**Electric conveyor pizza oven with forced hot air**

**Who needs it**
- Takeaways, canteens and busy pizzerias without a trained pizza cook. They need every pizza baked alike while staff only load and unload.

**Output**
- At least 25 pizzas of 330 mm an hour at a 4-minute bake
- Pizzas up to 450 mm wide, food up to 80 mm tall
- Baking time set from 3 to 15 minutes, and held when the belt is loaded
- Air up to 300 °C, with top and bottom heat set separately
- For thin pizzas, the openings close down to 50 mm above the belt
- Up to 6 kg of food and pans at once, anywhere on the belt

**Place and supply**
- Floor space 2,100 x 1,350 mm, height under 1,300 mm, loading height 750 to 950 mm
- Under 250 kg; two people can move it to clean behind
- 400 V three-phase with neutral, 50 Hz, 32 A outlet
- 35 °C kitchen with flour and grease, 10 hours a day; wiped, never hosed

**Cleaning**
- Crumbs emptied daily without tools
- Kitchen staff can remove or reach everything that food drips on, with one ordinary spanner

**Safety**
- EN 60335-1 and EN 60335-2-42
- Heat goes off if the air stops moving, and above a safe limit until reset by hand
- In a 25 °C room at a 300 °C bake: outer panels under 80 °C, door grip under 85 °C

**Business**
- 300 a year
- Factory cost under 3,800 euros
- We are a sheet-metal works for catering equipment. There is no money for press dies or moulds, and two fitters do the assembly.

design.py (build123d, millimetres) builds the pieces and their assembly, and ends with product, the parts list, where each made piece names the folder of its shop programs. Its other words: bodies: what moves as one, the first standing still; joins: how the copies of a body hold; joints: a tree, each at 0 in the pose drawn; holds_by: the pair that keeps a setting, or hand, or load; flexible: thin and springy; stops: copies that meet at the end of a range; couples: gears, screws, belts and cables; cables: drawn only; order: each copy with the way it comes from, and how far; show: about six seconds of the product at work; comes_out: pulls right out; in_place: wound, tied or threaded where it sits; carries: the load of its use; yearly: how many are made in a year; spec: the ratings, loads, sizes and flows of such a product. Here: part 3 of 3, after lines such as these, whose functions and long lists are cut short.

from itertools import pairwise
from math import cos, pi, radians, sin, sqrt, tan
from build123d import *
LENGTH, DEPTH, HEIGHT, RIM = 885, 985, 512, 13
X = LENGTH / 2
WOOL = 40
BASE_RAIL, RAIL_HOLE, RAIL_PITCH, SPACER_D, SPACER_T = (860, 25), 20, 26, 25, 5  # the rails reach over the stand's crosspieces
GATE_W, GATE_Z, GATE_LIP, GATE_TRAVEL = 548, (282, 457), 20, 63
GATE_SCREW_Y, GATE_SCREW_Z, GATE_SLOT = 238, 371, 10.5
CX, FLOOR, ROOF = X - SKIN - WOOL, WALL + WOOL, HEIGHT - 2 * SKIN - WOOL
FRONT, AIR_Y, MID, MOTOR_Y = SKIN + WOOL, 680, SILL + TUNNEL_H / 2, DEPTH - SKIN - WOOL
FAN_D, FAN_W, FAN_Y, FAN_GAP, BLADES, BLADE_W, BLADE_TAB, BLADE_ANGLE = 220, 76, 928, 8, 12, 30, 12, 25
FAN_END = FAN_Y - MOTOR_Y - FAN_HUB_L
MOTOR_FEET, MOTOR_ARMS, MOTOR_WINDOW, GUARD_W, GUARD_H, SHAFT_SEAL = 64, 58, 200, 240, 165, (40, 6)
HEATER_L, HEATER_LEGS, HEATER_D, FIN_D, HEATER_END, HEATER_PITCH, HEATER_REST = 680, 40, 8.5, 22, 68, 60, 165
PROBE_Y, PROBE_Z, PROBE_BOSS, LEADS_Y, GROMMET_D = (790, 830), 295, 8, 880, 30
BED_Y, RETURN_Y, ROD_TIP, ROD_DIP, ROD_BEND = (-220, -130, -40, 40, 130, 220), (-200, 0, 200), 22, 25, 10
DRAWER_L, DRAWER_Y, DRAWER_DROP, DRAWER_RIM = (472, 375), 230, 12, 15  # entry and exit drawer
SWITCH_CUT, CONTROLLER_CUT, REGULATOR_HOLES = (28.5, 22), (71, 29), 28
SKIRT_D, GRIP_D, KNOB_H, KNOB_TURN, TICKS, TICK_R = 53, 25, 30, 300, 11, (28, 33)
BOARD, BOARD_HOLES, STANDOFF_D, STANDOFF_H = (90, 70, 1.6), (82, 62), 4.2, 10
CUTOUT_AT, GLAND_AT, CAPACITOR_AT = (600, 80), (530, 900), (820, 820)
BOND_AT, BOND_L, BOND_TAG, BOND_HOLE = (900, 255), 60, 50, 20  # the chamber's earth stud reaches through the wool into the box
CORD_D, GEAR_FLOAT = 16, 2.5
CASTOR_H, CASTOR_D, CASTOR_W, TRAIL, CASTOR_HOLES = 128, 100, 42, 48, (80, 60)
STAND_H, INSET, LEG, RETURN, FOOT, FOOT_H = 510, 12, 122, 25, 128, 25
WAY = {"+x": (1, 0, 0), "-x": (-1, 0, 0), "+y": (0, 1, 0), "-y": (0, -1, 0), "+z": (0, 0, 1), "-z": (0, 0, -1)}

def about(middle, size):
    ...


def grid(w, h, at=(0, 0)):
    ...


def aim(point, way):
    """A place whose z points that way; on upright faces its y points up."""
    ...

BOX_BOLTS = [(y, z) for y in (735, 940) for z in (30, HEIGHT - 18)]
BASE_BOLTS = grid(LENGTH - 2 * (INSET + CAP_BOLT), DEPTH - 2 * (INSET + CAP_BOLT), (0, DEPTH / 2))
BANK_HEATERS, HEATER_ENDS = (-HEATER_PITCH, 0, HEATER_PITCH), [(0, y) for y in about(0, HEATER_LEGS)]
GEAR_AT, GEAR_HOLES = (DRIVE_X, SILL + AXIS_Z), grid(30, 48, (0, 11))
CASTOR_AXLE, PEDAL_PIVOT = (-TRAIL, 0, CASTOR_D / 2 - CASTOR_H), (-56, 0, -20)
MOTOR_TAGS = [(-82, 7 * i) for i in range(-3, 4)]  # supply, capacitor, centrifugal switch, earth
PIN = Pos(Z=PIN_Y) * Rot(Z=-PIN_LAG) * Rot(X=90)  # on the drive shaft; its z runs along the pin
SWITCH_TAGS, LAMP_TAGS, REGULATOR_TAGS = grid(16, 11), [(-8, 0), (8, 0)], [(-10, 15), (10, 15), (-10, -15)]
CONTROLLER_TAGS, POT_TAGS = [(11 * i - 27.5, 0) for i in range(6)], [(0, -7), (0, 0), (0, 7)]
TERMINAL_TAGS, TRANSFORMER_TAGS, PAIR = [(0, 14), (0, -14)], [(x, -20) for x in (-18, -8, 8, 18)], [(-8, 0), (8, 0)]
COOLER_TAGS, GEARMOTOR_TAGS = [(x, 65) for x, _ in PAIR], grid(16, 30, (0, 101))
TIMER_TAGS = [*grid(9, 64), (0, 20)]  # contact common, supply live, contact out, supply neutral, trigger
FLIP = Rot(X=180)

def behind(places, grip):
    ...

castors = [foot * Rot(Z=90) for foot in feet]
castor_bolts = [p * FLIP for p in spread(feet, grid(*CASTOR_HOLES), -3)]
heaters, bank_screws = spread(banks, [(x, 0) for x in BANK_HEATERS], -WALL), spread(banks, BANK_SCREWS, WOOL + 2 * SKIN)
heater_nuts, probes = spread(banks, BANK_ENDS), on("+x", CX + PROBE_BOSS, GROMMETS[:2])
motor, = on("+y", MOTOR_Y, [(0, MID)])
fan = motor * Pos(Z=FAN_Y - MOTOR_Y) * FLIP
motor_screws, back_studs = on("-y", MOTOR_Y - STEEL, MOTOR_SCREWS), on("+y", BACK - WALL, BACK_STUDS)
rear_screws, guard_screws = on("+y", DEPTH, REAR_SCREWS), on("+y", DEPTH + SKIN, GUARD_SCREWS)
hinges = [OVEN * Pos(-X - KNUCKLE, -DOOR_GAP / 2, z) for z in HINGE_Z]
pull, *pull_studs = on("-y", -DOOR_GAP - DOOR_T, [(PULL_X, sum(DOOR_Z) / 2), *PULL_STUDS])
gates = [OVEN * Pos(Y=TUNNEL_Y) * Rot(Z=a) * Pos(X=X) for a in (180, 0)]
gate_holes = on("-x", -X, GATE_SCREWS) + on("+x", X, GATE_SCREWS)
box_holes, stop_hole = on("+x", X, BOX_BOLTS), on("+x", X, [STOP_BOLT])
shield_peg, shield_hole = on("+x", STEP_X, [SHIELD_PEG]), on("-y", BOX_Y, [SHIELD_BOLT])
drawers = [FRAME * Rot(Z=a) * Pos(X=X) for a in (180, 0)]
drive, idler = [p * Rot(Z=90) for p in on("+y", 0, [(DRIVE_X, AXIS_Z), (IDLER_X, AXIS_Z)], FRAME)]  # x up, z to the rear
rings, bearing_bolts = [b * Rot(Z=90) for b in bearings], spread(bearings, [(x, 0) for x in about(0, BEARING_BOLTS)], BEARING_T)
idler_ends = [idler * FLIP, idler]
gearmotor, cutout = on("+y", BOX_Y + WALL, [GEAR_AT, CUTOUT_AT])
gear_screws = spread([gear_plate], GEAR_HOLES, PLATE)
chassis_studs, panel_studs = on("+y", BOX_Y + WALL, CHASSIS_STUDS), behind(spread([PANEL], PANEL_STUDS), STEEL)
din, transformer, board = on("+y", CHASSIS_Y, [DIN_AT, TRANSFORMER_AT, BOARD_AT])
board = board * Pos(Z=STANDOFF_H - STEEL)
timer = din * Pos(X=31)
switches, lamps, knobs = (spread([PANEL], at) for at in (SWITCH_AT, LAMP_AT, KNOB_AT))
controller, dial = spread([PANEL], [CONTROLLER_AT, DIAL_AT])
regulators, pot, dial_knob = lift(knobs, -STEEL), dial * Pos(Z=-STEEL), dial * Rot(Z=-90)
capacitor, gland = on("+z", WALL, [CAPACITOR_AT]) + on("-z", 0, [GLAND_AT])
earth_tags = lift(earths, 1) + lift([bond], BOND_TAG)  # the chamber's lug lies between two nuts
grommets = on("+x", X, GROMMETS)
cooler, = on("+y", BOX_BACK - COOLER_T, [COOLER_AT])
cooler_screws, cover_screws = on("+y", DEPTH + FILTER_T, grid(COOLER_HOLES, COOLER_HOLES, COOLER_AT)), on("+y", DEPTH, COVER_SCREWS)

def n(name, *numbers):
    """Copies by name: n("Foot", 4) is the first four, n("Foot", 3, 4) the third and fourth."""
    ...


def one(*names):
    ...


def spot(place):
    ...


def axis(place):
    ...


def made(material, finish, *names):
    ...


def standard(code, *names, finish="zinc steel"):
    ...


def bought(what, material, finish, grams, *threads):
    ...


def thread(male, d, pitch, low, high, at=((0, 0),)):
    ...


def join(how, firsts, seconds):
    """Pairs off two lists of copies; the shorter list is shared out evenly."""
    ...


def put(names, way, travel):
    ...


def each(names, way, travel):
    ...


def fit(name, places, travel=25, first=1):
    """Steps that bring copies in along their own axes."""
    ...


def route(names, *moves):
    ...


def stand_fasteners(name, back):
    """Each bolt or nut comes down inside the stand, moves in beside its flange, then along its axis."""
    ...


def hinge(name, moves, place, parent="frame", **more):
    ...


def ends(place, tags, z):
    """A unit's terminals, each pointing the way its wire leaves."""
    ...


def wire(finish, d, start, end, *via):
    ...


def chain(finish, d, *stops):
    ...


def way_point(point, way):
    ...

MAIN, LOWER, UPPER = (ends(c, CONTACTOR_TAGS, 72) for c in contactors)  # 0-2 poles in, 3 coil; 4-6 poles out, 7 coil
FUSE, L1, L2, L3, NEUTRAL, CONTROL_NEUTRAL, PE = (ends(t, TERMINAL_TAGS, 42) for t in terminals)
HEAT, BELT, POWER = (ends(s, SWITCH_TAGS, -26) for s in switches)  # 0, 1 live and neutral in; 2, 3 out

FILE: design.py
CONTROL, POT = ends(controller, CONTROLLER_TAGS, -64), ends(pot, POT_TAGS, -26)  # live, neutral, relay common, relay out, probe + and -
TRANSFORMER, CUTOUT, CAPACITOR = ends(transformer, TRANSFORMER_TAGS, 64), ends(cutout, PAIR, 44), ends(capacitor, PAIR, 79)
BLOWER, COOLER = [p * FLIP for p in ends(motor, MOTOR_TAGS, MOTOR_ARMS + 19)], ends(cooler, COOLER_TAGS, -8)

GEARMOTOR, ELEMENTS = ends(gearmotor, GEARMOTOR_TAGS, 39), [ends(h, HEATER_ENDS, HEATER_END) for h in heaters]  # gearmotor: 0, 2 motor; 1, 3 tachogenerator
TIMER = ends(timer, TIMER_TAGS, 60)
BOARD_PADS = [(x + u, -26) for x in (-25, 0, 12.5, 25) for u in (-2.54, 2.54)]  # 24 V AC in, motor, tachogenerator, potentiometer
PADS = ends(board, BOARD_PADS, BOARD[2])
CORD_END, EARTH_TAGS = gland * Pos(Z=-45) * FLIP, [tag * aim((26.5, 0, 3), "+x") for tag in earth_tags]
PHASES = ("brown", "black", "grey")
FROM_BLOWER = [way_point((95, DEPTH - 8, MID), "+x"), way_point((CX + 10, DEPTH - 7, PROBE_Z), "+x"), way_point((X - 11, DEPTH - 50, PROBE_Z), "-y"), grommets[2]]
cables = [wire("black", CORD_D, CORD_END * FLIP, way_point((GLAND_AT[0], DEPTH + 200, -110), "-y"), gland * Pos(Z=35), way_point((GLAND_AT[0], DEPTH, -110), "+y"))]
cables += [wire(colour, 4, CORD_END, t[1]) for colour, t in zip((*PHASES, "blue", "green"), (L1, L2, L3, NEUTRAL, PE))]
cables += chain("green", 4, PE[0], *EARTH_TAGS[:2], EARTH_TAGS[3], EARTH_TAGS[2])  # box floor, casing, chamber, cover
for i, (colour, line) in enumerate(zip(PHASES, (L1, L2, L3))):
    cables += chain(colour, 4, line[0], MAIN[i]) + chain(colour, 4, MAIN[4 + i], LOWER[i], UPPER[i])
    cables += chain(colour, 3, LOWER[4 + i], ELEMENTS[i][0]) + chain(colour, 3, UPPER[4 + i], ELEMENTS[3 + i][0])
for bank in (ELEMENTS[:3], ELEMENTS[3:]):
    cables += chain("blue", 3, *[element[1] for element in bank], NEUTRAL[0])
cables += chain("brown", 2, L1[0], FUSE[1]) + chain("brown", 2, POWER[0], FUSE[0], TIMER[1], TIMER[0])
cables += chain("blue", 2, NEUTRAL[1], CONTROL_NEUTRAL[1], POWER[1]) + chain("blue", 2, CONTROL_NEUTRAL[0], TIMER[3], COOLER[1])
# The main switch triggers the timer, which runs both fans, and keeps them running for 45 minutes after it is switched off
cables += chain("brown", 2, CONTROL[2], CONTROL[0], BELT[0], POWER[2], TIMER[4], CUTOUT[0]) + chain("brown", 2, TIMER[2], COOLER[0])
cables += chain("blue", 2, HEAT[1], CONTROL[1], BELT[1], POWER[3], MAIN[7], LOWER[7], UPPER[7]) + chain("red", 2, CONTROL[3], HEAT[0])
for regulator, pilot, contactor in zip(regulators, lamps, (UPPER, LOWER)):
    tags, light = ends(regulator, REGULATOR_TAGS, -40), ends(pilot, LAMP_TAGS, -26)
    cables += chain("red", 2, HEAT[2], tags[0]) + chain("red", 2, light[0], tags[2], contactor[3]) + chain("blue", 2, HEAT[3], light[1], tags[1])
# The main contactor's coil lies behind the cut-out and the fan motor's centrifugal switch: no heat unless the fan turns
cables += [wire(colour, 2, a, b, *FROM_BLOWER) for colour, a, b in zip(("brown", "blue", "white", "white", "red", "red", "green"), BLOWER,
                                                                        (TIMER[2], CONTROL_NEUTRAL[0], *CAPACITOR, CUTOUT[1], MAIN[3], PE[0]))]
cables += [wire(colour, 2, a, b) for colour, a, b in zip(("brown", "blue"), BELT[2:], TRANSFORMER)]
cables += [wire("orange", 2, a, b) for a, b in zip(TRANSFORMER[2:] + GEARMOTOR[::2] + GEARMOTOR[1::2] + POT[:2], PADS)]
cables += [wire(colour, 2, probes[0] * Pos(x, 0, WOOL + 16), end) for colour, x, end in zip(("black", "white"), (-1.2, 1.2), CONTROL[4:])]
cables += [wire("stainless steel", 1.5, probes[1] * Pos(Z=WOOL + 16), cutout * Pos(0, 12, 35))]  # a filled capillary tube, not a wire

STAINLESS, BRIGHT = "stainless steel 304", "stainless steel"
CASTOR = "swivel castor with brake, 100 x 42 polyurethane, plate 100 x 85, 150 kg"
BLOWER_MOTOR = "oven fan motor 230 V 370 W, 2800 rpm, capacitor run, class H, thermal and centrifugal switch, cooling disc, long shaft 17 mm with M10 end"
# The board holds the tachogenerator at 1.6 to 18 V, which bakes 22 to 2 minutes, and the motor's current under its rating; ratio to order
GEAR_UNIT = "worm gear motor 24 V 0.35 A 4 rpm, 3.5 N m, 58 x 40, shaft 8 mm, with tachogenerator, 21 V at full speed"
HINGE, COOLER_UNIT = "weld-on cranked flag hinge 10 x 50, stainless, 18 kg a pair", "cabinet cooling fan 230 V 20 W, 120 square, 38 deep"
SWITCH, REGULATOR = "snap-in rocker switch 230 V 16 A, two poles, bezel 31 x 25", "energy regulator 230 V, 30 s cycle, 6 mm D shaft"
POT_UNIT, DIAL_UNIT = "ten-turn potentiometer 10k 2 W, M10 bush, shaft 6 mm", "ten-turn counting dial 53 with locking lever, shaft 6 mm"
WOOLS = {"Floor wool": 3200, "Roof wool": 3500, "Front wool": 350, "Entry wool": 1300, "Exit wool": 1100, "Heater wool": 45, "Rear wool": 1300, "Door wool": 2000}
DOOR = one("Door skin", "Door pull", "Door wool", "Door liner", "Door plug", "Door seal") + n("Pull stud", 2) + n("Pull nut", 2)
WHEEL = one("Fan disc", "Fan hub", "Fan ring") + n("Fan blade", BLADES)
ON_RAIL = n("Contactor", 3) + n("Terminal", 5) + one("Timer", "Fuse terminal", "Earth terminal")
LIMITS = {"door": [0, 190.5], "gate": [0, GATE_TRAVEL]}
DRAWERS, TUB, HOOD = one("Entry drawer", "Exit drawer"), one("Chamber tub"), one("Chamber hood")

product = {
    "name": "Electric conveyor convection pizza oven",
    "yearly": 300,
    "pieces": {
        **made("mild steel S235", "light grey paint", "Upright", "Leg cap", "Foot", "Castor pad", "Long crosspiece", "Side crosspiece"),
        **made(STAINLESS, BRIGHT, "Base", "Base rail", "Chamber tub", "Chamber hood", "Chamber front", "Air wall", "Inlet box", "Inlet duct", "Splitter", "Throat",
               "Mouth collar", "Heater rest", "Bearer", "Runner", "Port collar", "Jet plate", "Diffuser back", "Diffuser lug", "Heater cover", "Motor panel", "Fan disc",
               "Fan ring", "Fan blade", "Fan hub", "Entry panel", "Exit panel", "Front panel", "Rear panel", "Top panel", "Motor guard", "Door skin", "Door plug", "Gate",
               "Gate hood", "Front rail", "Rear rail", "End plate", "End tube", "Yoke ledge", "Cross bar", "Bed rod", "Conveyor stop", "Take up bar", "Yoke bar", "Yoke arm",
               "Idler tube", "Coupling guard", "Entry drawer", "Exit drawer", "Drawer pull", "Box wall", "Box floor", "Box lid", "Box cover", "Gearmotor plate", "Control panel"),
        **made("stainless steel 430", BRIGHT, "Door liner"),
        **made("stainless steel 303", BRIGHT, "Drive shaft", "Idler axle", "Sprocket", "Belt wheel", "Coupling"),
        **made("galvanised steel DX51D", "zinc steel", "Chassis"),
        **made("FR4", "green plastic", "Motor board"),
        # castor, axle and gearmotor screws are set with thread locker, which isn't drawn
        **standard("ISO4017 M6x12", "Stand bolt"), **standard("ISO4017 M8x16", "Castor bolt"),
        **standard("ISO4017 M6x12", "Stop bolt", "Box bolt", "Shield bolt", finish=BRIGHT), **standard("ISO4017 M6x16", "Seat bolt", finish=BRIGHT),
        **standard("ISO4017 M6x14", "Bearing bolt", finish=BRIGHT), **standard("ISO4762 M6x12", "Gate screw", finish=BRIGHT),
        **standard("ISO4762 M5x12", "Axle screw", finish=BRIGHT), **standard("ISO4762 M4x60", "Cooler screw"),
        **standard("TAPPING 4.2x9.5", "Bank screw", "Rear screw", "Guard screw", "Cover screw", finish=BRIGHT),
        **standard("ISO4026 M5x6", "Fan set screw", "Sprocket screw", "Wheel screw", "Ring screw", "Coupling screw", "Dial screw", finish=BRIGHT),
        **standard("ISO7045 M4x8", "Chassis screw", "Regulator screw"), **standard("ISO4762 M4x10", "Gearmotor screw"), **standard("CLINCH M4", "Clinch nut"),
        **standard("ISO7045 M3x6", "Board screw"), **standard("STANDOFF M3x10", "Standoff"), **standard("ISO10511 M4", "Cooler nut"),
        **standard("ISO4032 M8", "Take up nut", "Capacitor nut", finish=BRIGHT), **standard("ROD M8x90", "Take up rod", finish=BRIGHT),
        **standard("ISO7040 M8", "Adjusting nut", finish=BRIGHT),  # a 13 mm spanner reaches it from the side, through the rail's notch
        **standard("ISO4035 M10", "Thermostat nut", finish=BRIGHT), **standard("ISO4035 M14x1.5", "Gland nut", finish=BRIGHT),
        **standard("STUD M6x15", "Back stud", finish=BRIGHT),
        **{f"{use} nut": bought("serrated flange nut M6, stainless A2, DIN 6923", STAINLESS, BRIGHT, 3.8, thread(False, 6, 1, 0, 6))
           for use in ("Stand", "Diffuser", "Back", "Bearing", "Chassis", "Earth", "Panel", "Pull")},
        **{f"{use} stud": bought("weld stud M6 x 12, ISO 13918 PT, stainless A2", STAINLESS, BRIGHT, 2.6, thread(True, 6, 1, 1, 12))
           for use in ("Diffuser", "Chassis", "Earth", "Panel", "Pull")},
        "Chamber earth stud": bought(f"weld stud M6 x {BOND_L}, ISO 13918 PT, stainless A2", STAINLESS, BRIGHT, 11, thread(True, 6, 1, 1, BOND_L)),
        "Shield peg": bought("plain weld pin 6 x 12, ISO 13918 UT, stainless A2", STAINLESS, BRIGHT, 2.8),
        **{name: bought("rock wool slab, 100 kg/m3, 750 C, cut to template", "rock wool", "#c8b070", grams) for name, grams in WOOLS.items()},
        "Weld nut": bought("hexagon weld nut M6, DIN 929, stainless A2", STAINLESS, BRIGHT, 3, thread(False, 6, 1, 0, 5)),
        "Castor nut": bought("hexagon weld nut M8, DIN 929, plain steel", "steel", "steel", 6, thread(False, 8, 1.25, 0, 6.5)),
        "Probe nut": bought("hexagon weld nut M10, DIN 929, stainless A2", STAINLESS, BRIGHT, 10, thread(False, 10, 1.5, 0, PROBE_BOSS)),
        "Fan nut": bought("serrated flange nut M10, stainless A2, DIN 6923", STAINLESS, BRIGHT, 12, thread(False, 10, 1.5, 0, 10)),
        **{name: bought(f"serrated hex flange bolt M6 x {length}, stainless A2, DIN 6921", STAINLESS, BRIGHT, grams, thread(True, 6, 1, -length, 0))
           for name, length, grams in (("Base bolt", 12, 7.5), ("Motor bolt", 20, 9))},
        **{name: bought("mica spacer ring 25 x 6.6 x 5, 500 C", "mica", "light grey", 5) for name in ("Seat spacer", "Motor spacer")},
        "Seat washer": bought("large washer DIN 440 for M6, 22 x 2, stainless A2", STAINLESS, BRIGHT, 5.5),
        "Drive pin": bought("slotted spring pin ISO 8752 5 x 35, stainless", "stainless spring steel 301", BRIGHT, 3.2),
        "Gate washer": bought("large washer ISO7093 M6, 18 x 1.6, stainless A2", STAINLESS, BRIGHT, 2.8),
        # its teeth are drawn pressed flat
        "Chassis lock washer": bought("serrated lock washer M4, DIN 6798 A, 4.3 x 8 x 0.5", "zinc steel", "zinc steel", 0.15),
        "Castor plate": bought(CASTOR, "zinc steel", "zinc steel", 295), "Castor fork": bought(CASTOR, "zinc steel", "zinc steel", 360),
        "Castor wheel": bought(CASTOR, "polyurethane", "grey", 220), "Castor pedal": bought(CASTOR, "zinc steel", "zinc steel", 60),
        "Heater": bought("finned hairpin oven heater 230 V 2000 W, sheath 8.5, fins 22, reach 680, legs 40 apart, M14 glands, cold ends 68", "stainless steel 321", BRIGHT, 1100,
                         thread(True, 14, 1.5, 0, 15, HEATER_ENDS)),
        "Thermocouple": bought("thermocouple type J, 6 x 200, M10 gland", STAINLESS, BRIGHT, 80, thread(True, 10, 1.5, -PROBE_BOSS, 0)),
        "Sensing phial": bought("phial of the safety thermostat, 6 x 200, M10 gland", STAINLESS, BRIGHT, 80, thread(True, 10, 1.5, -PROBE_BOSS, 0)),
        "Fan motor": bought(BLOWER_MOTOR, "aluminium", "grey paint", 5500, thread(False, 6, 1, SPACER_T - MOTOR_ARMS, 21 - MOTOR_ARMS, grid(2 * MOTOR_FEET, 2 * MOTOR_FEET))),
        "Fan shaft": bought(BLOWER_MOTOR, STAINLESS, BRIGHT, 600, thread(True, 10, 1.5, FAN_END - 16, FAN_END)),
        "Shaft seal": bought("floating graphite ring for a 17 mm shaft, in a weld-on cup 40 x 6, 450 C", STAINLESS, BRIGHT, 25),
        "Door seal": bought("hollow braided glass-fibre oven door seal, 8 mm, 550 C", "glass fibre cloth", "dark grey", 50),
        "Back gasket": bought("woven glass-fibre gasket, 2 mm, 550 C, cut to template", "glass fibre cloth", "light grey", 90),
        **{name: bought("braided glass-fibre packing, 10 mm square, 550 C", "glass fibre cloth", "light grey", grams) for name, grams in (("Throat packing", 100), ("Mouth packing", 150))},
        "Door pull": bought("bow handle with flanged feet, glass-filled nylon, 50 high, 9 mm holes 160 apart", "pa66", "black plastic", 75),
        "Hinge pin leaf": bought(HINGE, STAINLESS, BRIGHT, 35), "Hinge door leaf": bought(HINGE, STAINLESS, BRIGHT, 55),
        "Door catch": bought("snap-in magnetic oven door catch, samarium cobalt, 300 C, 3 kg", STAINLESS, BRIGHT, 80),
        "Belt": bought("wire conveyor belt 500 wide, pitch 12, wire 1.6, spliced endless, 288 pitches", STAINLESS, BRIGHT, 3000) | {"flexible": True},
        "Bush": bought("flanged sintered bush 8 x 12 x 12, flange 16 x 2", "sintered bronze", "bronze", 6),
        **{name: bought(f"oval flange bearing unit, stainless, shaft 15, bolts 53 apart, {end}", STAINLESS, BRIGHT, grams, *threads)
           for side, end in (("Front", "closed cap"), ("Rear", "open"))
           for name, grams, threads in ((f"{side} bearing", 80, []), (f"{side} bearing ring", 35, [[{"male": False, "d": 5, "pitch": 0.8, "from": [7.5, 0, -7], "to": [11, 0, -7]}]]))},
        "Gearmotor": bought(GEAR_UNIT, "zinc alloy", "zinc alloy", 480, thread(False, 4, 0.7, 0, 6, GEAR_HOLES)),
        "Gearmotor shaft": bought(GEAR_UNIT, "steel", "steel", 19),
        "DIN rail": bought("top-hat rail EN 60715, 35 x 7.5 x 230", "zinc steel", "zinc steel", 70),
        "Contactor": bought("contactor 3-pole 25 A 400 V, coil 230 V, for 35 mm rail", "pa66", "light grey plastic", 330),
        "Timer": bought("off-delay timer relay 230 V 16 A, set to 45 minutes, for 35 mm rail", "pa66", "light grey plastic", 70),
        "Fuse terminal": bought("fuse terminal with 5 x 20 fuse T6.3 A, for 35 mm rail", "pa66", "black plastic", 20),
        "Terminal": bought("screw terminal block 10 mm2, 57 A, for 35 mm rail", "pa66", "grey plastic", 18),
        "Earth terminal": bought("earth terminal block 10 mm2, for 35 mm rail", "pa66", "green plastic", 30),
        "Transformer": bought("safety transformer 230 V to 24 V, 40 VA, foot mounted", "steel", "dark grey paint", 950),
        "Capacitor": bought("motor run capacitor 10 uF 450 V, 35 x 70, tags, M8 stud", "pp", "white plastic", 80, thread(True, 8, 1.25, -10, 0)),
        "Safety thermostat": bought("capillary safety thermostat, trips at 330 to 350 C, 16 A, manual reset thermal cut-out", "steel", "zinc steel", 90, thread(True, 10, 1.5, -13, 0)),
        "Reset cap": bought("screw cap M10 for a reset button", "pa66", "black plastic", 2, thread(False, 10, 1.5, 0, 8)),
        "Earth tag": bought("earth ring lug M6 for 6 mm2", "copper, tinned", "tin", 2),
        "Cable gland": bought("cable gland M25 x 1.5, cable 9 to 17 mm, nylon, IP68", "pa6", "light grey", 19, thread(True, 25, 1.5, -9, 0)),
        "Gland locknut": bought("locknut M25 x 1.5, nylon", "pa6", "light grey", 3, thread(False, 25, 1.5, 0, 6)),
        "Grommet": bought("silicone grommet for a 30 mm hole, 30 x 24, 1 mm panel", "silicone", "black rubber", 3),
        "Cooling fan": bought(COOLER_UNIT, "die-cast aluminium", "black paint", 340), "Cooling rotor": bought(COOLER_UNIT, "pa6", "dark grey plastic", 210),
        "Filter guard": bought("finger guard with filter mat for a 120 mm fan", "pa6", "black plastic", 45),
        "Finger guard": bought("finger guard for a 120 mm fan", "pa6", "black plastic", 40),
        "Switch": bought(SWITCH, "pa66", "black plastic", 11), "Rocker": bought(SWITCH, "pc", "red plastic", 4),
        "Pilot lamp": bought("snap-in neon pilot lamp 31 x 25, 230 V", "pc", "green plastic", 10),
        "Controller": bought("panel temperature controller 74 x 32, 230 V, type J, relay output 8 A", "pc", "black plastic", 130),
        "Regulator": bought(REGULATOR, "phenolic", "white plastic", 70, thread(False, 4, 0.7, -8, 0, [(x, 0) for x in about(0, REGULATOR_HOLES)])),
        "Regulator spindle": bought(REGULATOR, "zinc steel", "zinc steel", 6),
        "Knob": bought("fluted push-on knob 25 with skirt 53, for a 6 mm D shaft", "pa6", "black plastic", 20),
        "Potentiometer": bought(POT_UNIT, "brass", "blue plastic", 22, thread(True, 10, 0.75, 0, 9)), "Potentiometer spindle": bought(POT_UNIT, "steel", "steel", 7),
        "Dial base": bought(DIAL_UNIT, "aluminium", "aluminium", 30, thread(False, 10, 0.75, 0, 8)),
        "Dial": bought(DIAL_UNIT, "aluminium", "aluminium", 35, [{"male": False, "d": 5, "pitch": 0.8, "from": [3, 0, 21], "to": [11, 0, 21]}]),
    },
    "bodies": {
        "frame": one("Base"),
        "door": DOOR + n("Hinge door leaf", 2),
        "fan": WHEEL + one("Fan shaft", "Fan set screw", "Fan nut"),
        "drive": one("Drive shaft", "Front bearing ring", "Rear bearing ring", "Drive pin", "Coupling", "Coupling screw", "Gearmotor shaft") + n("Ring screw", 2)
        + n("Sprocket", 4) + n("Sprocket screw", 4) + n("Belt wheel", 2) + n("Wheel screw", 2),
        "idler": one("Idler tube") + n("Bush", 2) + n("Sprocket", 5, 6) + n("Sprocket screw", 5, 6) + n("Belt wheel", 3, 6) + n("Wheel screw", 3, 6),
        "dial": one("Dial", "Dial screw", "Potentiometer spindle"),
        "cooler": one("Cooling rotor"),
        **{f"drawer {i}": [name, f"Drawer pull-{i}"] for i, name in enumerate(DRAWERS, 1)},
        **{f"{body} {i}": [f"{name}-{i}" for name in names] for body, count, names in (
            ("gate", 2, ["Gate", "Gate hood"]), ("knob", 2, ["Knob", "Regulator spindle"]), ("rocker", 3, ["Rocker"]),
            ("fork", 4, ["Castor fork"]), ("pedal", 4, ["Castor pedal"]), ("wheel", 4, ["Castor wheel"])) for i in range(1, count + 1)},
    },

    "joints": [  # the idler's take-up (12 mm out, 6 in) and the conveyor's way out are set by nuts and a bolt, so they count as frame
        hinge("door", "door", hinges[0] * FLIP, range=LIMITS["door"], holds_by=["Door catch-1", "Door liner-1"]),
        hinge("fan", "fan", fan), hinge("belt", "drive", drive), hinge("idler", "idler", idler), hinge("cooler", "cooler", cooler),
        hinge("speed", "dial", dial * FLIP, range=[0, 3600], holds_by=["Dial base-1", "Dial-1"]),
        *[hinge(f"power {i}", f"knob {i}", p * FLIP, range=[0, KNOB_TURN], holds_by=[f"Regulator-{i}", f"Regulator spindle-{i}"]) for i, p in enumerate(knobs, 1)],
        *[hinge(f"switch {i}", f"rocker {i}", p * aim((0, 0, 1), "+y"), range=[0, 16], holds_by=[f"Switch-{i}", f"Rocker-{i}"]) for i, p in enumerate(switches, 1)],
        *[hinge(f"swivel {i}", f"fork {i}", p) for i, p in enumerate(castors, 1)],
        *[hinge(f"roll {i}", f"wheel {i}", p * aim(CASTOR_AXLE, "+y"), f"fork {i}") for i, p in enumerate(castors, 1)],
        *[hinge(f"brake {i}", f"pedal {i}", p * aim(PEDAL_PIVOT, "-y"), f"fork {i}", range=[0, 10], holds_by=[f"Castor fork-{i}", f"Castor pedal-{i}"]) for i, p in enumerate(castors, 1)],
        *[{"name": f"gate {i}", "type": "slide", "on": "frame", "moves": f"gate {i}", "at": spot(p * Pos(Z=GATE_SCREW_Z)), "axis": WAY["+z"], "range": LIMITS["gate"],
           "holds_by": [f"Gate washer-{2 * i}", f"Gate-{i}"]} for i, p in enumerate(gates, 1)],
        *[{"name": f"drawer {i}", "type": "slide", "on": "frame", "moves": f"drawer {i}", "at": spot(p), "axis": WAY[way], "range": [0, length + 100], "comes_out": True}
          for i, (p, way, length) in enumerate(zip(drawers, ("-x", "+x"), DRAWER_L), 1)],
    ],
    "stops": [{"joint": "door", "at": LIMITS["door"][1], "between": one("Door skin", "Front rail")},
              *[{"joint": f"gate {i}", "at": at, "between": [f"Gate-{i}", f"Gate screw-{2 * i}"]} for i in (1, 2) for at in LIMITS["gate"]]],
    "couples": [{"follows": "idler", "drive": "belt", "between": ["Sprocket-5", "Sprocket-1"], "belt": "Belt-1"}],
    "joins": [  # seams by TIG, weld studs by capacitor discharge, nuts and rod crossings by projection welding
        *join("weld", n("Upright", 4), n("Foot", 4)), *join("weld", n("Upright", 4), n("Leg cap", 4)), *join("weld", n("Foot", 4), n("Castor pad", 4)),
        *join("weld", n("Castor pad", 4), n("Castor nut", 16)),
        *join("weld", one("Base"), n("Base rail", 2) + n("Weld nut", 4) + one("Entry panel", "Exit panel", "Front panel")),
        # the chamber is a weldment of its own: it stands on mica spacers, and only wool and packing lie between it and the casing
        *join("weld", TUB, HOOD + one("Chamber front", "Air wall", "Heater rest", "Bearer") + ["Throat-1", "Throat-3"] + n("Splitter", 2)),
        *join("weld", HOOD, one("Chamber front", "Air wall", "Chamber earth stud") + ["Heater rest-2", "Bearer-2", "Throat-2", "Throat-4"] + n("Probe nut", 2)), *join("press", TUB + HOOD, n("Back stud", 16)),
        *join("weld", one("Air wall"), one("Inlet box") + n("Port collar", 2) + n("Runner", 4)), *join("weld", one("Inlet box"), one("Inlet duct") + n("Splitter", 2)),
        *join("weld", n("Bearer", 2), n("Diffuser stud", 8)), *join("weld", ["Bearer-2"], n("Runner", 4)), *join("weld", one("Chamber front"), n("Mouth collar", 2)),
        *join("weld", ["Throat-1", "Throat-3", "Mouth collar-1"], ["Throat-2", "Throat-4", "Mouth collar-2"]), *join("weld", n("Base rail", 2), n("Weld nut", 14, 17)),
        *join("weld", n("Jet plate", 4), n("Diffuser back", 4)), *join("weld", n("Jet plate", 4), n("Diffuser lug", 4)), *join("weld", one("Motor panel"), one("Shaft seal")),

        *join("weld", one("Fan disc"), one("Fan hub") + n("Fan blade", BLADES)), *join("weld", one("Fan ring"), n("Fan blade", BLADES)),
        *join("weld", one("Entry panel"), n("Weld nut", 5, 6) + one("Front panel", "Top panel") + n("Hinge pin leaf", 2)),
        *join("weld", one("Exit panel"), n("Weld nut", 7, 13) + one("Front panel", "Top panel")), *join("weld", one("Front panel"), one("Top panel")),
        *join("weld", one("Door skin"), one("Door liner") + n("Hinge door leaf", 2) + n("Pull stud", 2)), *join("weld", one("Door liner"), one("Door plug")),
        *join("glue", one("Door liner"), one("Door seal")),  # silicate stove cement
        *join("weld", n("Gate", 2), n("Gate hood", 2)), *join("weld", one("Rear rail"), one("Conveyor stop")), *join("weld", DRAWERS, n("Drawer pull", 2)),
        *[j for rail in one("Front rail", "Rear rail") for j in join("weld", [rail], n("Cross bar", 12) + one("End plate", "End tube", "Take up bar"))],
        *[j for i, rod in enumerate(n("Bed rod", 9)) for j in join("weld", [rod], n("Cross bar", 5) if i < len(RETURN_Y) else n("Cross bar", 6, 12))],
        *join("weld", one("Front rail", "Rear rail"), n("Yoke ledge", 2)), *join("weld", one("Yoke bar"), n("Yoke arm", 2)), *join("press", one("Idler tube"), n("Bush", 2)),
        *join("weld", one("Box wall"), one("Box floor", "Box lid", "Shield peg") + n("Chassis stud", 4) + ["Weld nut-18"]),
        *join("weld", one("Box floor", "Exit panel", "Box cover"), n("Earth stud", 3)), *join("press", one("Drive shaft"), one("Drive pin")),
        *join("glue", one("Exit panel"), one("Box lid")),  # silicone sealant keeps spills out of this bolted joint
        *join("weld", one("Control panel"), n("Panel stud", 4)), *join("press", one("Chassis"), n("Standoff", 4) + n("Clinch nut", 6)),
        # the controller's two push-on side clips are drawn as barbs
        *join("snap", one("Control panel"), n("Switch", 3) + n("Pilot lamp", 2) + one("Controller")), *join("snap", one("Front panel"), n("Door catch", 2)),
        *join("snap", one("DIN rail"), ON_RAIL),
        *join("snap", one("Exit panel"), n("Grommet", 3)),
        *join("press", n("Knob", 2), n("Regulator spindle", 2)),  # pushed on by hand: a spring in the knob's D bore grips
    ],
    "cables": cables,
    "order": [
        *[{"group": f"leg {i}", "steps": [put([f"Castor pad-{i}"], "+z", 0), put(n("Castor nut", 4 * i - 3, 4 * i), "+z", 20),
                                          *each([f"Foot-{i}", f"Upright-{i}", f"Leg cap-{i}"], "+z", 30)]} for i in range(1, 5)],
        {"group": "chamber", "steps": [
            put(TUB, "+z", 0), put(n("Back stud", 8), "-y", 20), put(one("Heater rest", "Bearer"), "+z", 250), put(n("Diffuser stud", 4), "-y", 20),
            {"group": "air wall", "steps": [put(one("Air wall"), "+z", 0), put(n("Port collar", 2), "-y", 30), *each(one("Inlet box", "Inlet duct"), "+y", 40)]},
            put(["@air wall"], "+z", 250), put(n("Splitter", 2), "+z", 300),
            {"group": "hood", "steps": [put(HOOD, "+z", 0), put(n("Back stud", 9, 16), "-y", 20),
                                        put(["Heater rest-2", "Bearer-2"], "-z", 250), put(n("Diffuser stud", 5, 8), "-y", 20), put(n("Runner", 4), "+z", 30)]},
            put(["@hood"], "+z", 250), put(one("Chamber front"), "-y", 20), *each(n("Mouth collar", 2), "-y", 60),
            *each(n("Throat", 2), "-x", 60), *each(n("Throat", 3, 4), "+x", 60), put(n("Probe nut", 2) + one("Chamber earth stud"), "+x", 20)]},
        {"group": "rails", "steps": [put(n("Base rail", 2), "+z", 0), put(n("Weld nut", 14, 17), "+y", 30)]},
        put(one("Base"), "+z", 0), put(n("Weld nut", 4), "+z", 30), put(["@rails"], "+z", 50), put(one("Floor wool"), "+z", 60), put(n("Seat spacer", 4), "+z", 20), put(["@chamber"], "+z", 60),
        *[route(names, (WAY["+z"], 130), (WAY["-y"], 200)) for names in (n("Seat washer", 2), n("Seat bolt", 2))],
        *[route([f"Seat {name}-{i}"], (WAY["+z"], 50), (WAY[way], 40), (WAY["+y"], 300)) for name in ("washer", "bolt") for i, way in ((3, "+x"), (4, "-x"))],
        *each(one("Front wool", "Mouth packing"), "-y", 60), *each(["Entry wool-1", "Throat packing-1"], "-x", 60), *each(["Exit wool-1", "Throat packing-2"], "+x", 70),
        put(one("Roof wool"), "+z", 30), put(one("Top panel"), "+z", 30),
        {"group": "entry", "steps": [put(one("Entry panel"), "-x", 0), put(n("Weld nut", 5, 6), "+x", 30)]}, put(["@entry"], "-x", 60),
        {"group": "exit", "steps": [put(one("Exit panel"), "+x", 0), put(n("Weld nut", 7, 13), "-x", 30), put(["Earth stud-2"], "+x", 20)]}, put(["@exit"], "+x", 60),
        put(one("Front panel"), "-y", 40),
        {"group": "door", "steps": [
            put(one("Door skin"), "-y", 0), put(n("Pull stud", 2), "-y", 20), put(one("Door wool"), "+y", 80),
            {"group": "liner", "steps": [put(one("Door plug"), "+y", 0), put(one("Door liner"), "+y", 50)]}, put(["@liner"], "+y", 50), put(one("Door seal"), "+y", 50)]},
        *[{"group": f"diffuser {i}", "steps": [put([f"Jet plate-{i}"], "+z", 0), put([f"Diffuser back-{i}"], "-z" if i < 3 else "+z", 80), put([f"Diffuser lug-{i}"], "-y", 30)]}
          for i in range(1, 5)],
        *[route([f"@diffuser {i}"], ((0, -1, 0.11), 24), (WAY["+z"], 70), (WAY["-y"], 750)) for i in (1, 2)], *each(["@diffuser 3", "@diffuser 4"], "-y", 750),
        put(n("Diffuser nut", 8), "-y", 150),
        put(n("Door catch", 2), "-y", 30), put(["@door"], "-y", 50), *[put([f"Hinge pin leaf-{i}", f"Hinge door leaf-{i}"], "-x", 30) for i in (1, 2)], put(one("Door pull"), "-y", 60), *fit("Pull nut", pull_studs, 60),
        {"group": "stand", "steps": [
            *[put([f"@leg {i}"], "+z", 20) for i in range(1, 5)],
            put(n("Long crosspiece", 2), "-y", 40), put(n("Long crosspiece", 3, 4), "+y", 40), put(n("Side crosspiece", 2), "+x", 40), put(n("Side crosspiece", 3, 4), "-x", 40),
            *stand_fasteners("Stand bolt", 22), *stand_fasteners("Stand nut", -18),
            *[put([f"Castor {part}-{i}" for part in ("plate", "fork", "wheel", "pedal")], "-z", 30) for i in range(1, 5)], *fit("Castor bolt", castor_bolts, CASTOR_H)]},
        put(["@stand"], "-z", 50), *[route([f"Base bolt-{i}"], (WAY["-z"], 100), ((-x, DEPTH / 2 - y, 0), 0.3), (WAY["-z"], STAND_H)) for i, (x, y) in enumerate(BASE_BOLTS, 1)],
        {"group": "box", "steps": [put(one("Box wall"), "+z", 0), put(n("Chassis stud", 4) + ["Weld nut-18"], "+y", 25), put(one("Shield peg"), "+x", 20),
                                   put(one("Box floor"), "-z", 40), put(one("Earth stud"), "+z", 20), put(one("Box lid"), "+z", 40)]},
        put(["@box"], "+x", 40), *[route([f"Box bolt-{i}"], (WAY["+x"], 25), (WAY["+z" if z < MID else "-z"], 20), (WAY["+y"], 300)) for i, (_, z) in enumerate(BOX_BOLTS, 1)],
        # heaters, probes and blower go in, and are changed, with the control box in place
        route(n("Heater", 6), (WAY["-x"], 94), (WAY["+z"], 16), (WAY["+y"], 250)), *[route(n("Gland nut", 12)[i::6], (WAY["+x"], 70), (WAY["+y"], 250)) for i in range(6)],
        *[route(n(name, 2), (WAY["+x"], 70), (WAY["+y"], 250)) for name in ("Heater wool", "Heater cover")], *fit("Bank screw", bank_screws),
        put(n("Grommet", 3), "+x", 20), route(one("Thermocouple", "Sensing phial"), (WAY["+x"], 250), (WAY["+y"], 250)),
        {"group": "blower", "steps": [
            put(one("Motor panel"), "+y", 0), put(one("Shaft seal") + n("Motor spacer", 4), "+y", 20), put(one("Rear wool"), "+y", 50),
            put(one("Fan motor", "Fan shaft"), "+y", 120), *fit("Motor bolt", motor_screws),
            {"group": "wheel", "steps": [put(one("Fan disc"), "-y", 0), put(one("Fan hub"), "-y", 20), put(n("Fan blade", BLADES), "-y", 20), put(one("Fan ring"), "-y", 20)]},
            put(["@wheel"], "-y", 60), put(one("Fan nut"), "-y", 70), put(one("Fan set screw"), "-x", 120)]},
        put(one("Back gasket"), "+y", 20), put(["@blower"], "+y", 120), *fit("Back nut", back_studs, 60),
        put(one("Rear panel"), "+y", 170), *fit("Rear screw", rear_screws), put(one("Motor guard"), "+y", 170), *fit("Guard screw", guard_screws),
        put(one("Gearmotor plate"), "-y", 30), put(one("Gearmotor", "Gearmotor shaft"), "+y", 250), *fit("Gearmotor screw", gear_screws),
        put(one("Coupling"), "-y", 30), put(one("Coupling screw"), "+z", 30),
        {"group": "conveyor", "steps": [
            put(one("Front rail"), "-y", 0), put(n("Cross bar", 5) + one("End tube", "End plate"), "+y", 40), put(one("Rear rail"), "+y", 40),
            put(n("Yoke ledge", 2) + n("Bed rod", 3), "+z", 100), put(n("Cross bar", 6, 12) + one("Take up bar"), "+z", 100), put(n("Bed rod", 4, 9), "+z", 60), put(one("Conveyor stop"), "-z", 20),
            put(n("Sprocket", 4) + n("Belt wheel", 2), "+z", 80), put(one("Drive shaft"), "+y", 650),
            put(one("Front bearing", "Front bearing ring"), "-y", 30), put(one("Rear bearing", "Rear bearing ring"), "+y", 120),
            *fit("Bearing bolt", bearing_bolts), *fit("Bearing nut", behind(bearing_bolts, 0), 12),
            {"put": one("Drive pin"), "from": axis(drive * PIN), "travel": 40},
            put(n("Sprocket screw", 4) + n("Wheel screw", 2) + n("Ring screw", 2), "+z", 30),
            {"group": "yoke", "steps": [
                put(one("Yoke bar"), "+z", 0), put(one("Yoke arm"), "-y", 20), put(["Yoke arm-2"], "+y", 20),
                put(n("Take up rod", 2), "+x", 30), put(n("Adjusting nut", 2), "+x", 70), put(n("Take up nut", 2), "+x", 40),
                {"group": "idler", "steps": [
                    put(one("Idler tube"), "+z", 0), put(["Belt wheel-4", "Sprocket-5", "Belt wheel-3"], "-y", 250), put(["Belt wheel-5", "Sprocket-6", "Belt wheel-6"], "+y", 250),
                    put(n("Sprocket screw", 5, 6) + n("Wheel screw", 3, 6), "+z", 30), *fit("Bush", idler_ends), put(one("Idler axle"), "+y", 520)]},
                put(["@idler"], "-x", 50), *fit("Axle screw", idler_ends)]},
            put(["@yoke"], "-x", 100), route(n("Take up nut", 3, 4), (WAY["+x"], 25), (WAY["+z"], 100)), {"put": one("Belt"), "in_place": "threaded"}]},
        put(["@conveyor"], "+x", 1400), *fit("Stop bolt", stop_hole),
        put(one("Safety thermostat"), "+y", 250), put(one("Thermostat nut"), "-y", 25), put(one("Reset cap"), "-y", 25),
        route(one("Coupling guard"), (WAY["+x"], 60), (WAY["+z"], 400)), *fit("Shield bolt", shield_hole),
        {"group": "chassis", "steps": [
            put(one("Chassis"), "+y", 0), put(n("Standoff", 4) + n("Clinch nut", 6), "-y", 30), put(one("DIN rail", "Transformer", "Motor board"), "+y", 30),
            put(n("Chassis lock washer", 6), "+y", 20), put(n("Chassis screw", 6) + n("Board screw", 4), "+y", 20), put(ON_RAIL, "+y", 30)]},
        put(["@chassis"], "+y", 250), *fit("Chassis nut", chassis_studs),
        route(one("Capacitor", "Earth tag"), (WAY["+z"], 40), (WAY["+y"], 250)), put(one("Capacitor nut", "Cable gland"), "-z", 25), put(one("Earth nut", "Gland locknut"), "+z", 25),
        *each(["Earth tag-2", "Earth nut-2", "Earth nut-5", "Earth tag-4", "Earth nut-4"], "+x", 20),
        {"group": "panel", "steps": [
            put(one("Control panel"), "+x", 0), put(n("Panel stud", 4), "-x", 20), *[put([f"Switch-{i}", f"Rocker-{i}"], "+x", 40) for i in (1, 2, 3)],
            put(n("Pilot lamp", 2) + one("Controller"), "+x", 80), *[put([f"Regulator-{i}", f"Regulator spindle-{i}"], "-x", 40) for i in (1, 2)],
            put(n("Regulator screw", 4), "+x", 20), put(n("Knob", 2), "+x", 30), put(one("Potentiometer", "Potentiometer spindle"), "-x", 40),
            put(one("Dial base", "Dial"), "+x", 40), put(one("Dial screw"), "-z", 15)]},
        put(["@panel"], "+x", 80), *fit("Panel nut", panel_studs),
        {"group": "cover", "steps": [put(one("Box cover"), "+y", 0), *each(["Earth stud-3", "Earth tag-3", "Earth nut-3"], "-y", 20),
                                     put(one("Cooling fan", "Cooling rotor"), "-y", 20), put(one("Filter guard"), "+y", 20),
                                     put(one("Finger guard"), "-y", 20), put(n("Cooler screw", 4), "+y", 70), put(n("Cooler nut", 4), "-y", 20)]},
        put(["@cover"], "+y", 60), *fit("Cover screw", cover_screws),
        *[step for i, way in ((1, "-x"), (2, "+x")) for step in (
            {"group": f"gate {i}", "steps": [put([f"Gate-{i}"], way, 0), put([f"Gate hood-{i}"], way, 30)]}, put([f"@gate {i}"], "+z", 280),
            {"group": f"drawer {i}", "steps": [put([DRAWERS[i - 1]], "+z", 0), put([f"Drawer pull-{i}"], "-z", 20)]}, put([f"@drawer {i}"], way, 500))],
        *fit("Gate washer", gate_holes), *fit("Gate screw", gate_holes),
    ],
    "show": [{"move": {"switch 3": 16, "switch 2": 16, "switch 1": 16, "power 1": 210, "power 2": 180, "speed": 360}, "seconds": 0.8},
             {"move": {"gate 1": GATE_TRAVEL, "gate 2": GATE_TRAVEL}, "light": True, "seconds": 1},
             {"move": {"belt": 720, "fan": 2160, "cooler": 2160}, "seconds": 2.5, "steady": True},
             {"move": {"switch 1": 0, "switch 2": 0, "switch 3": 0, "fan": 2880, "cooler": 2880}, "light": False, "seconds": 0.8, "steady": True},
             {"move": {"door": 100, "drawer 2": 200}, "seconds": 1.4}],
    "carries": [{"on": n("Bed rod", 4, 9), "newtons": 80}],
    "spec": {"volts": 400, "watts": 12500, "ip": 20, "size": [None, None, 1150], "hot": {name: 550 for name in n("Heater", 6)},
             "loads": [{"joint": "belt", "newton_metres": 3.5}]},
}
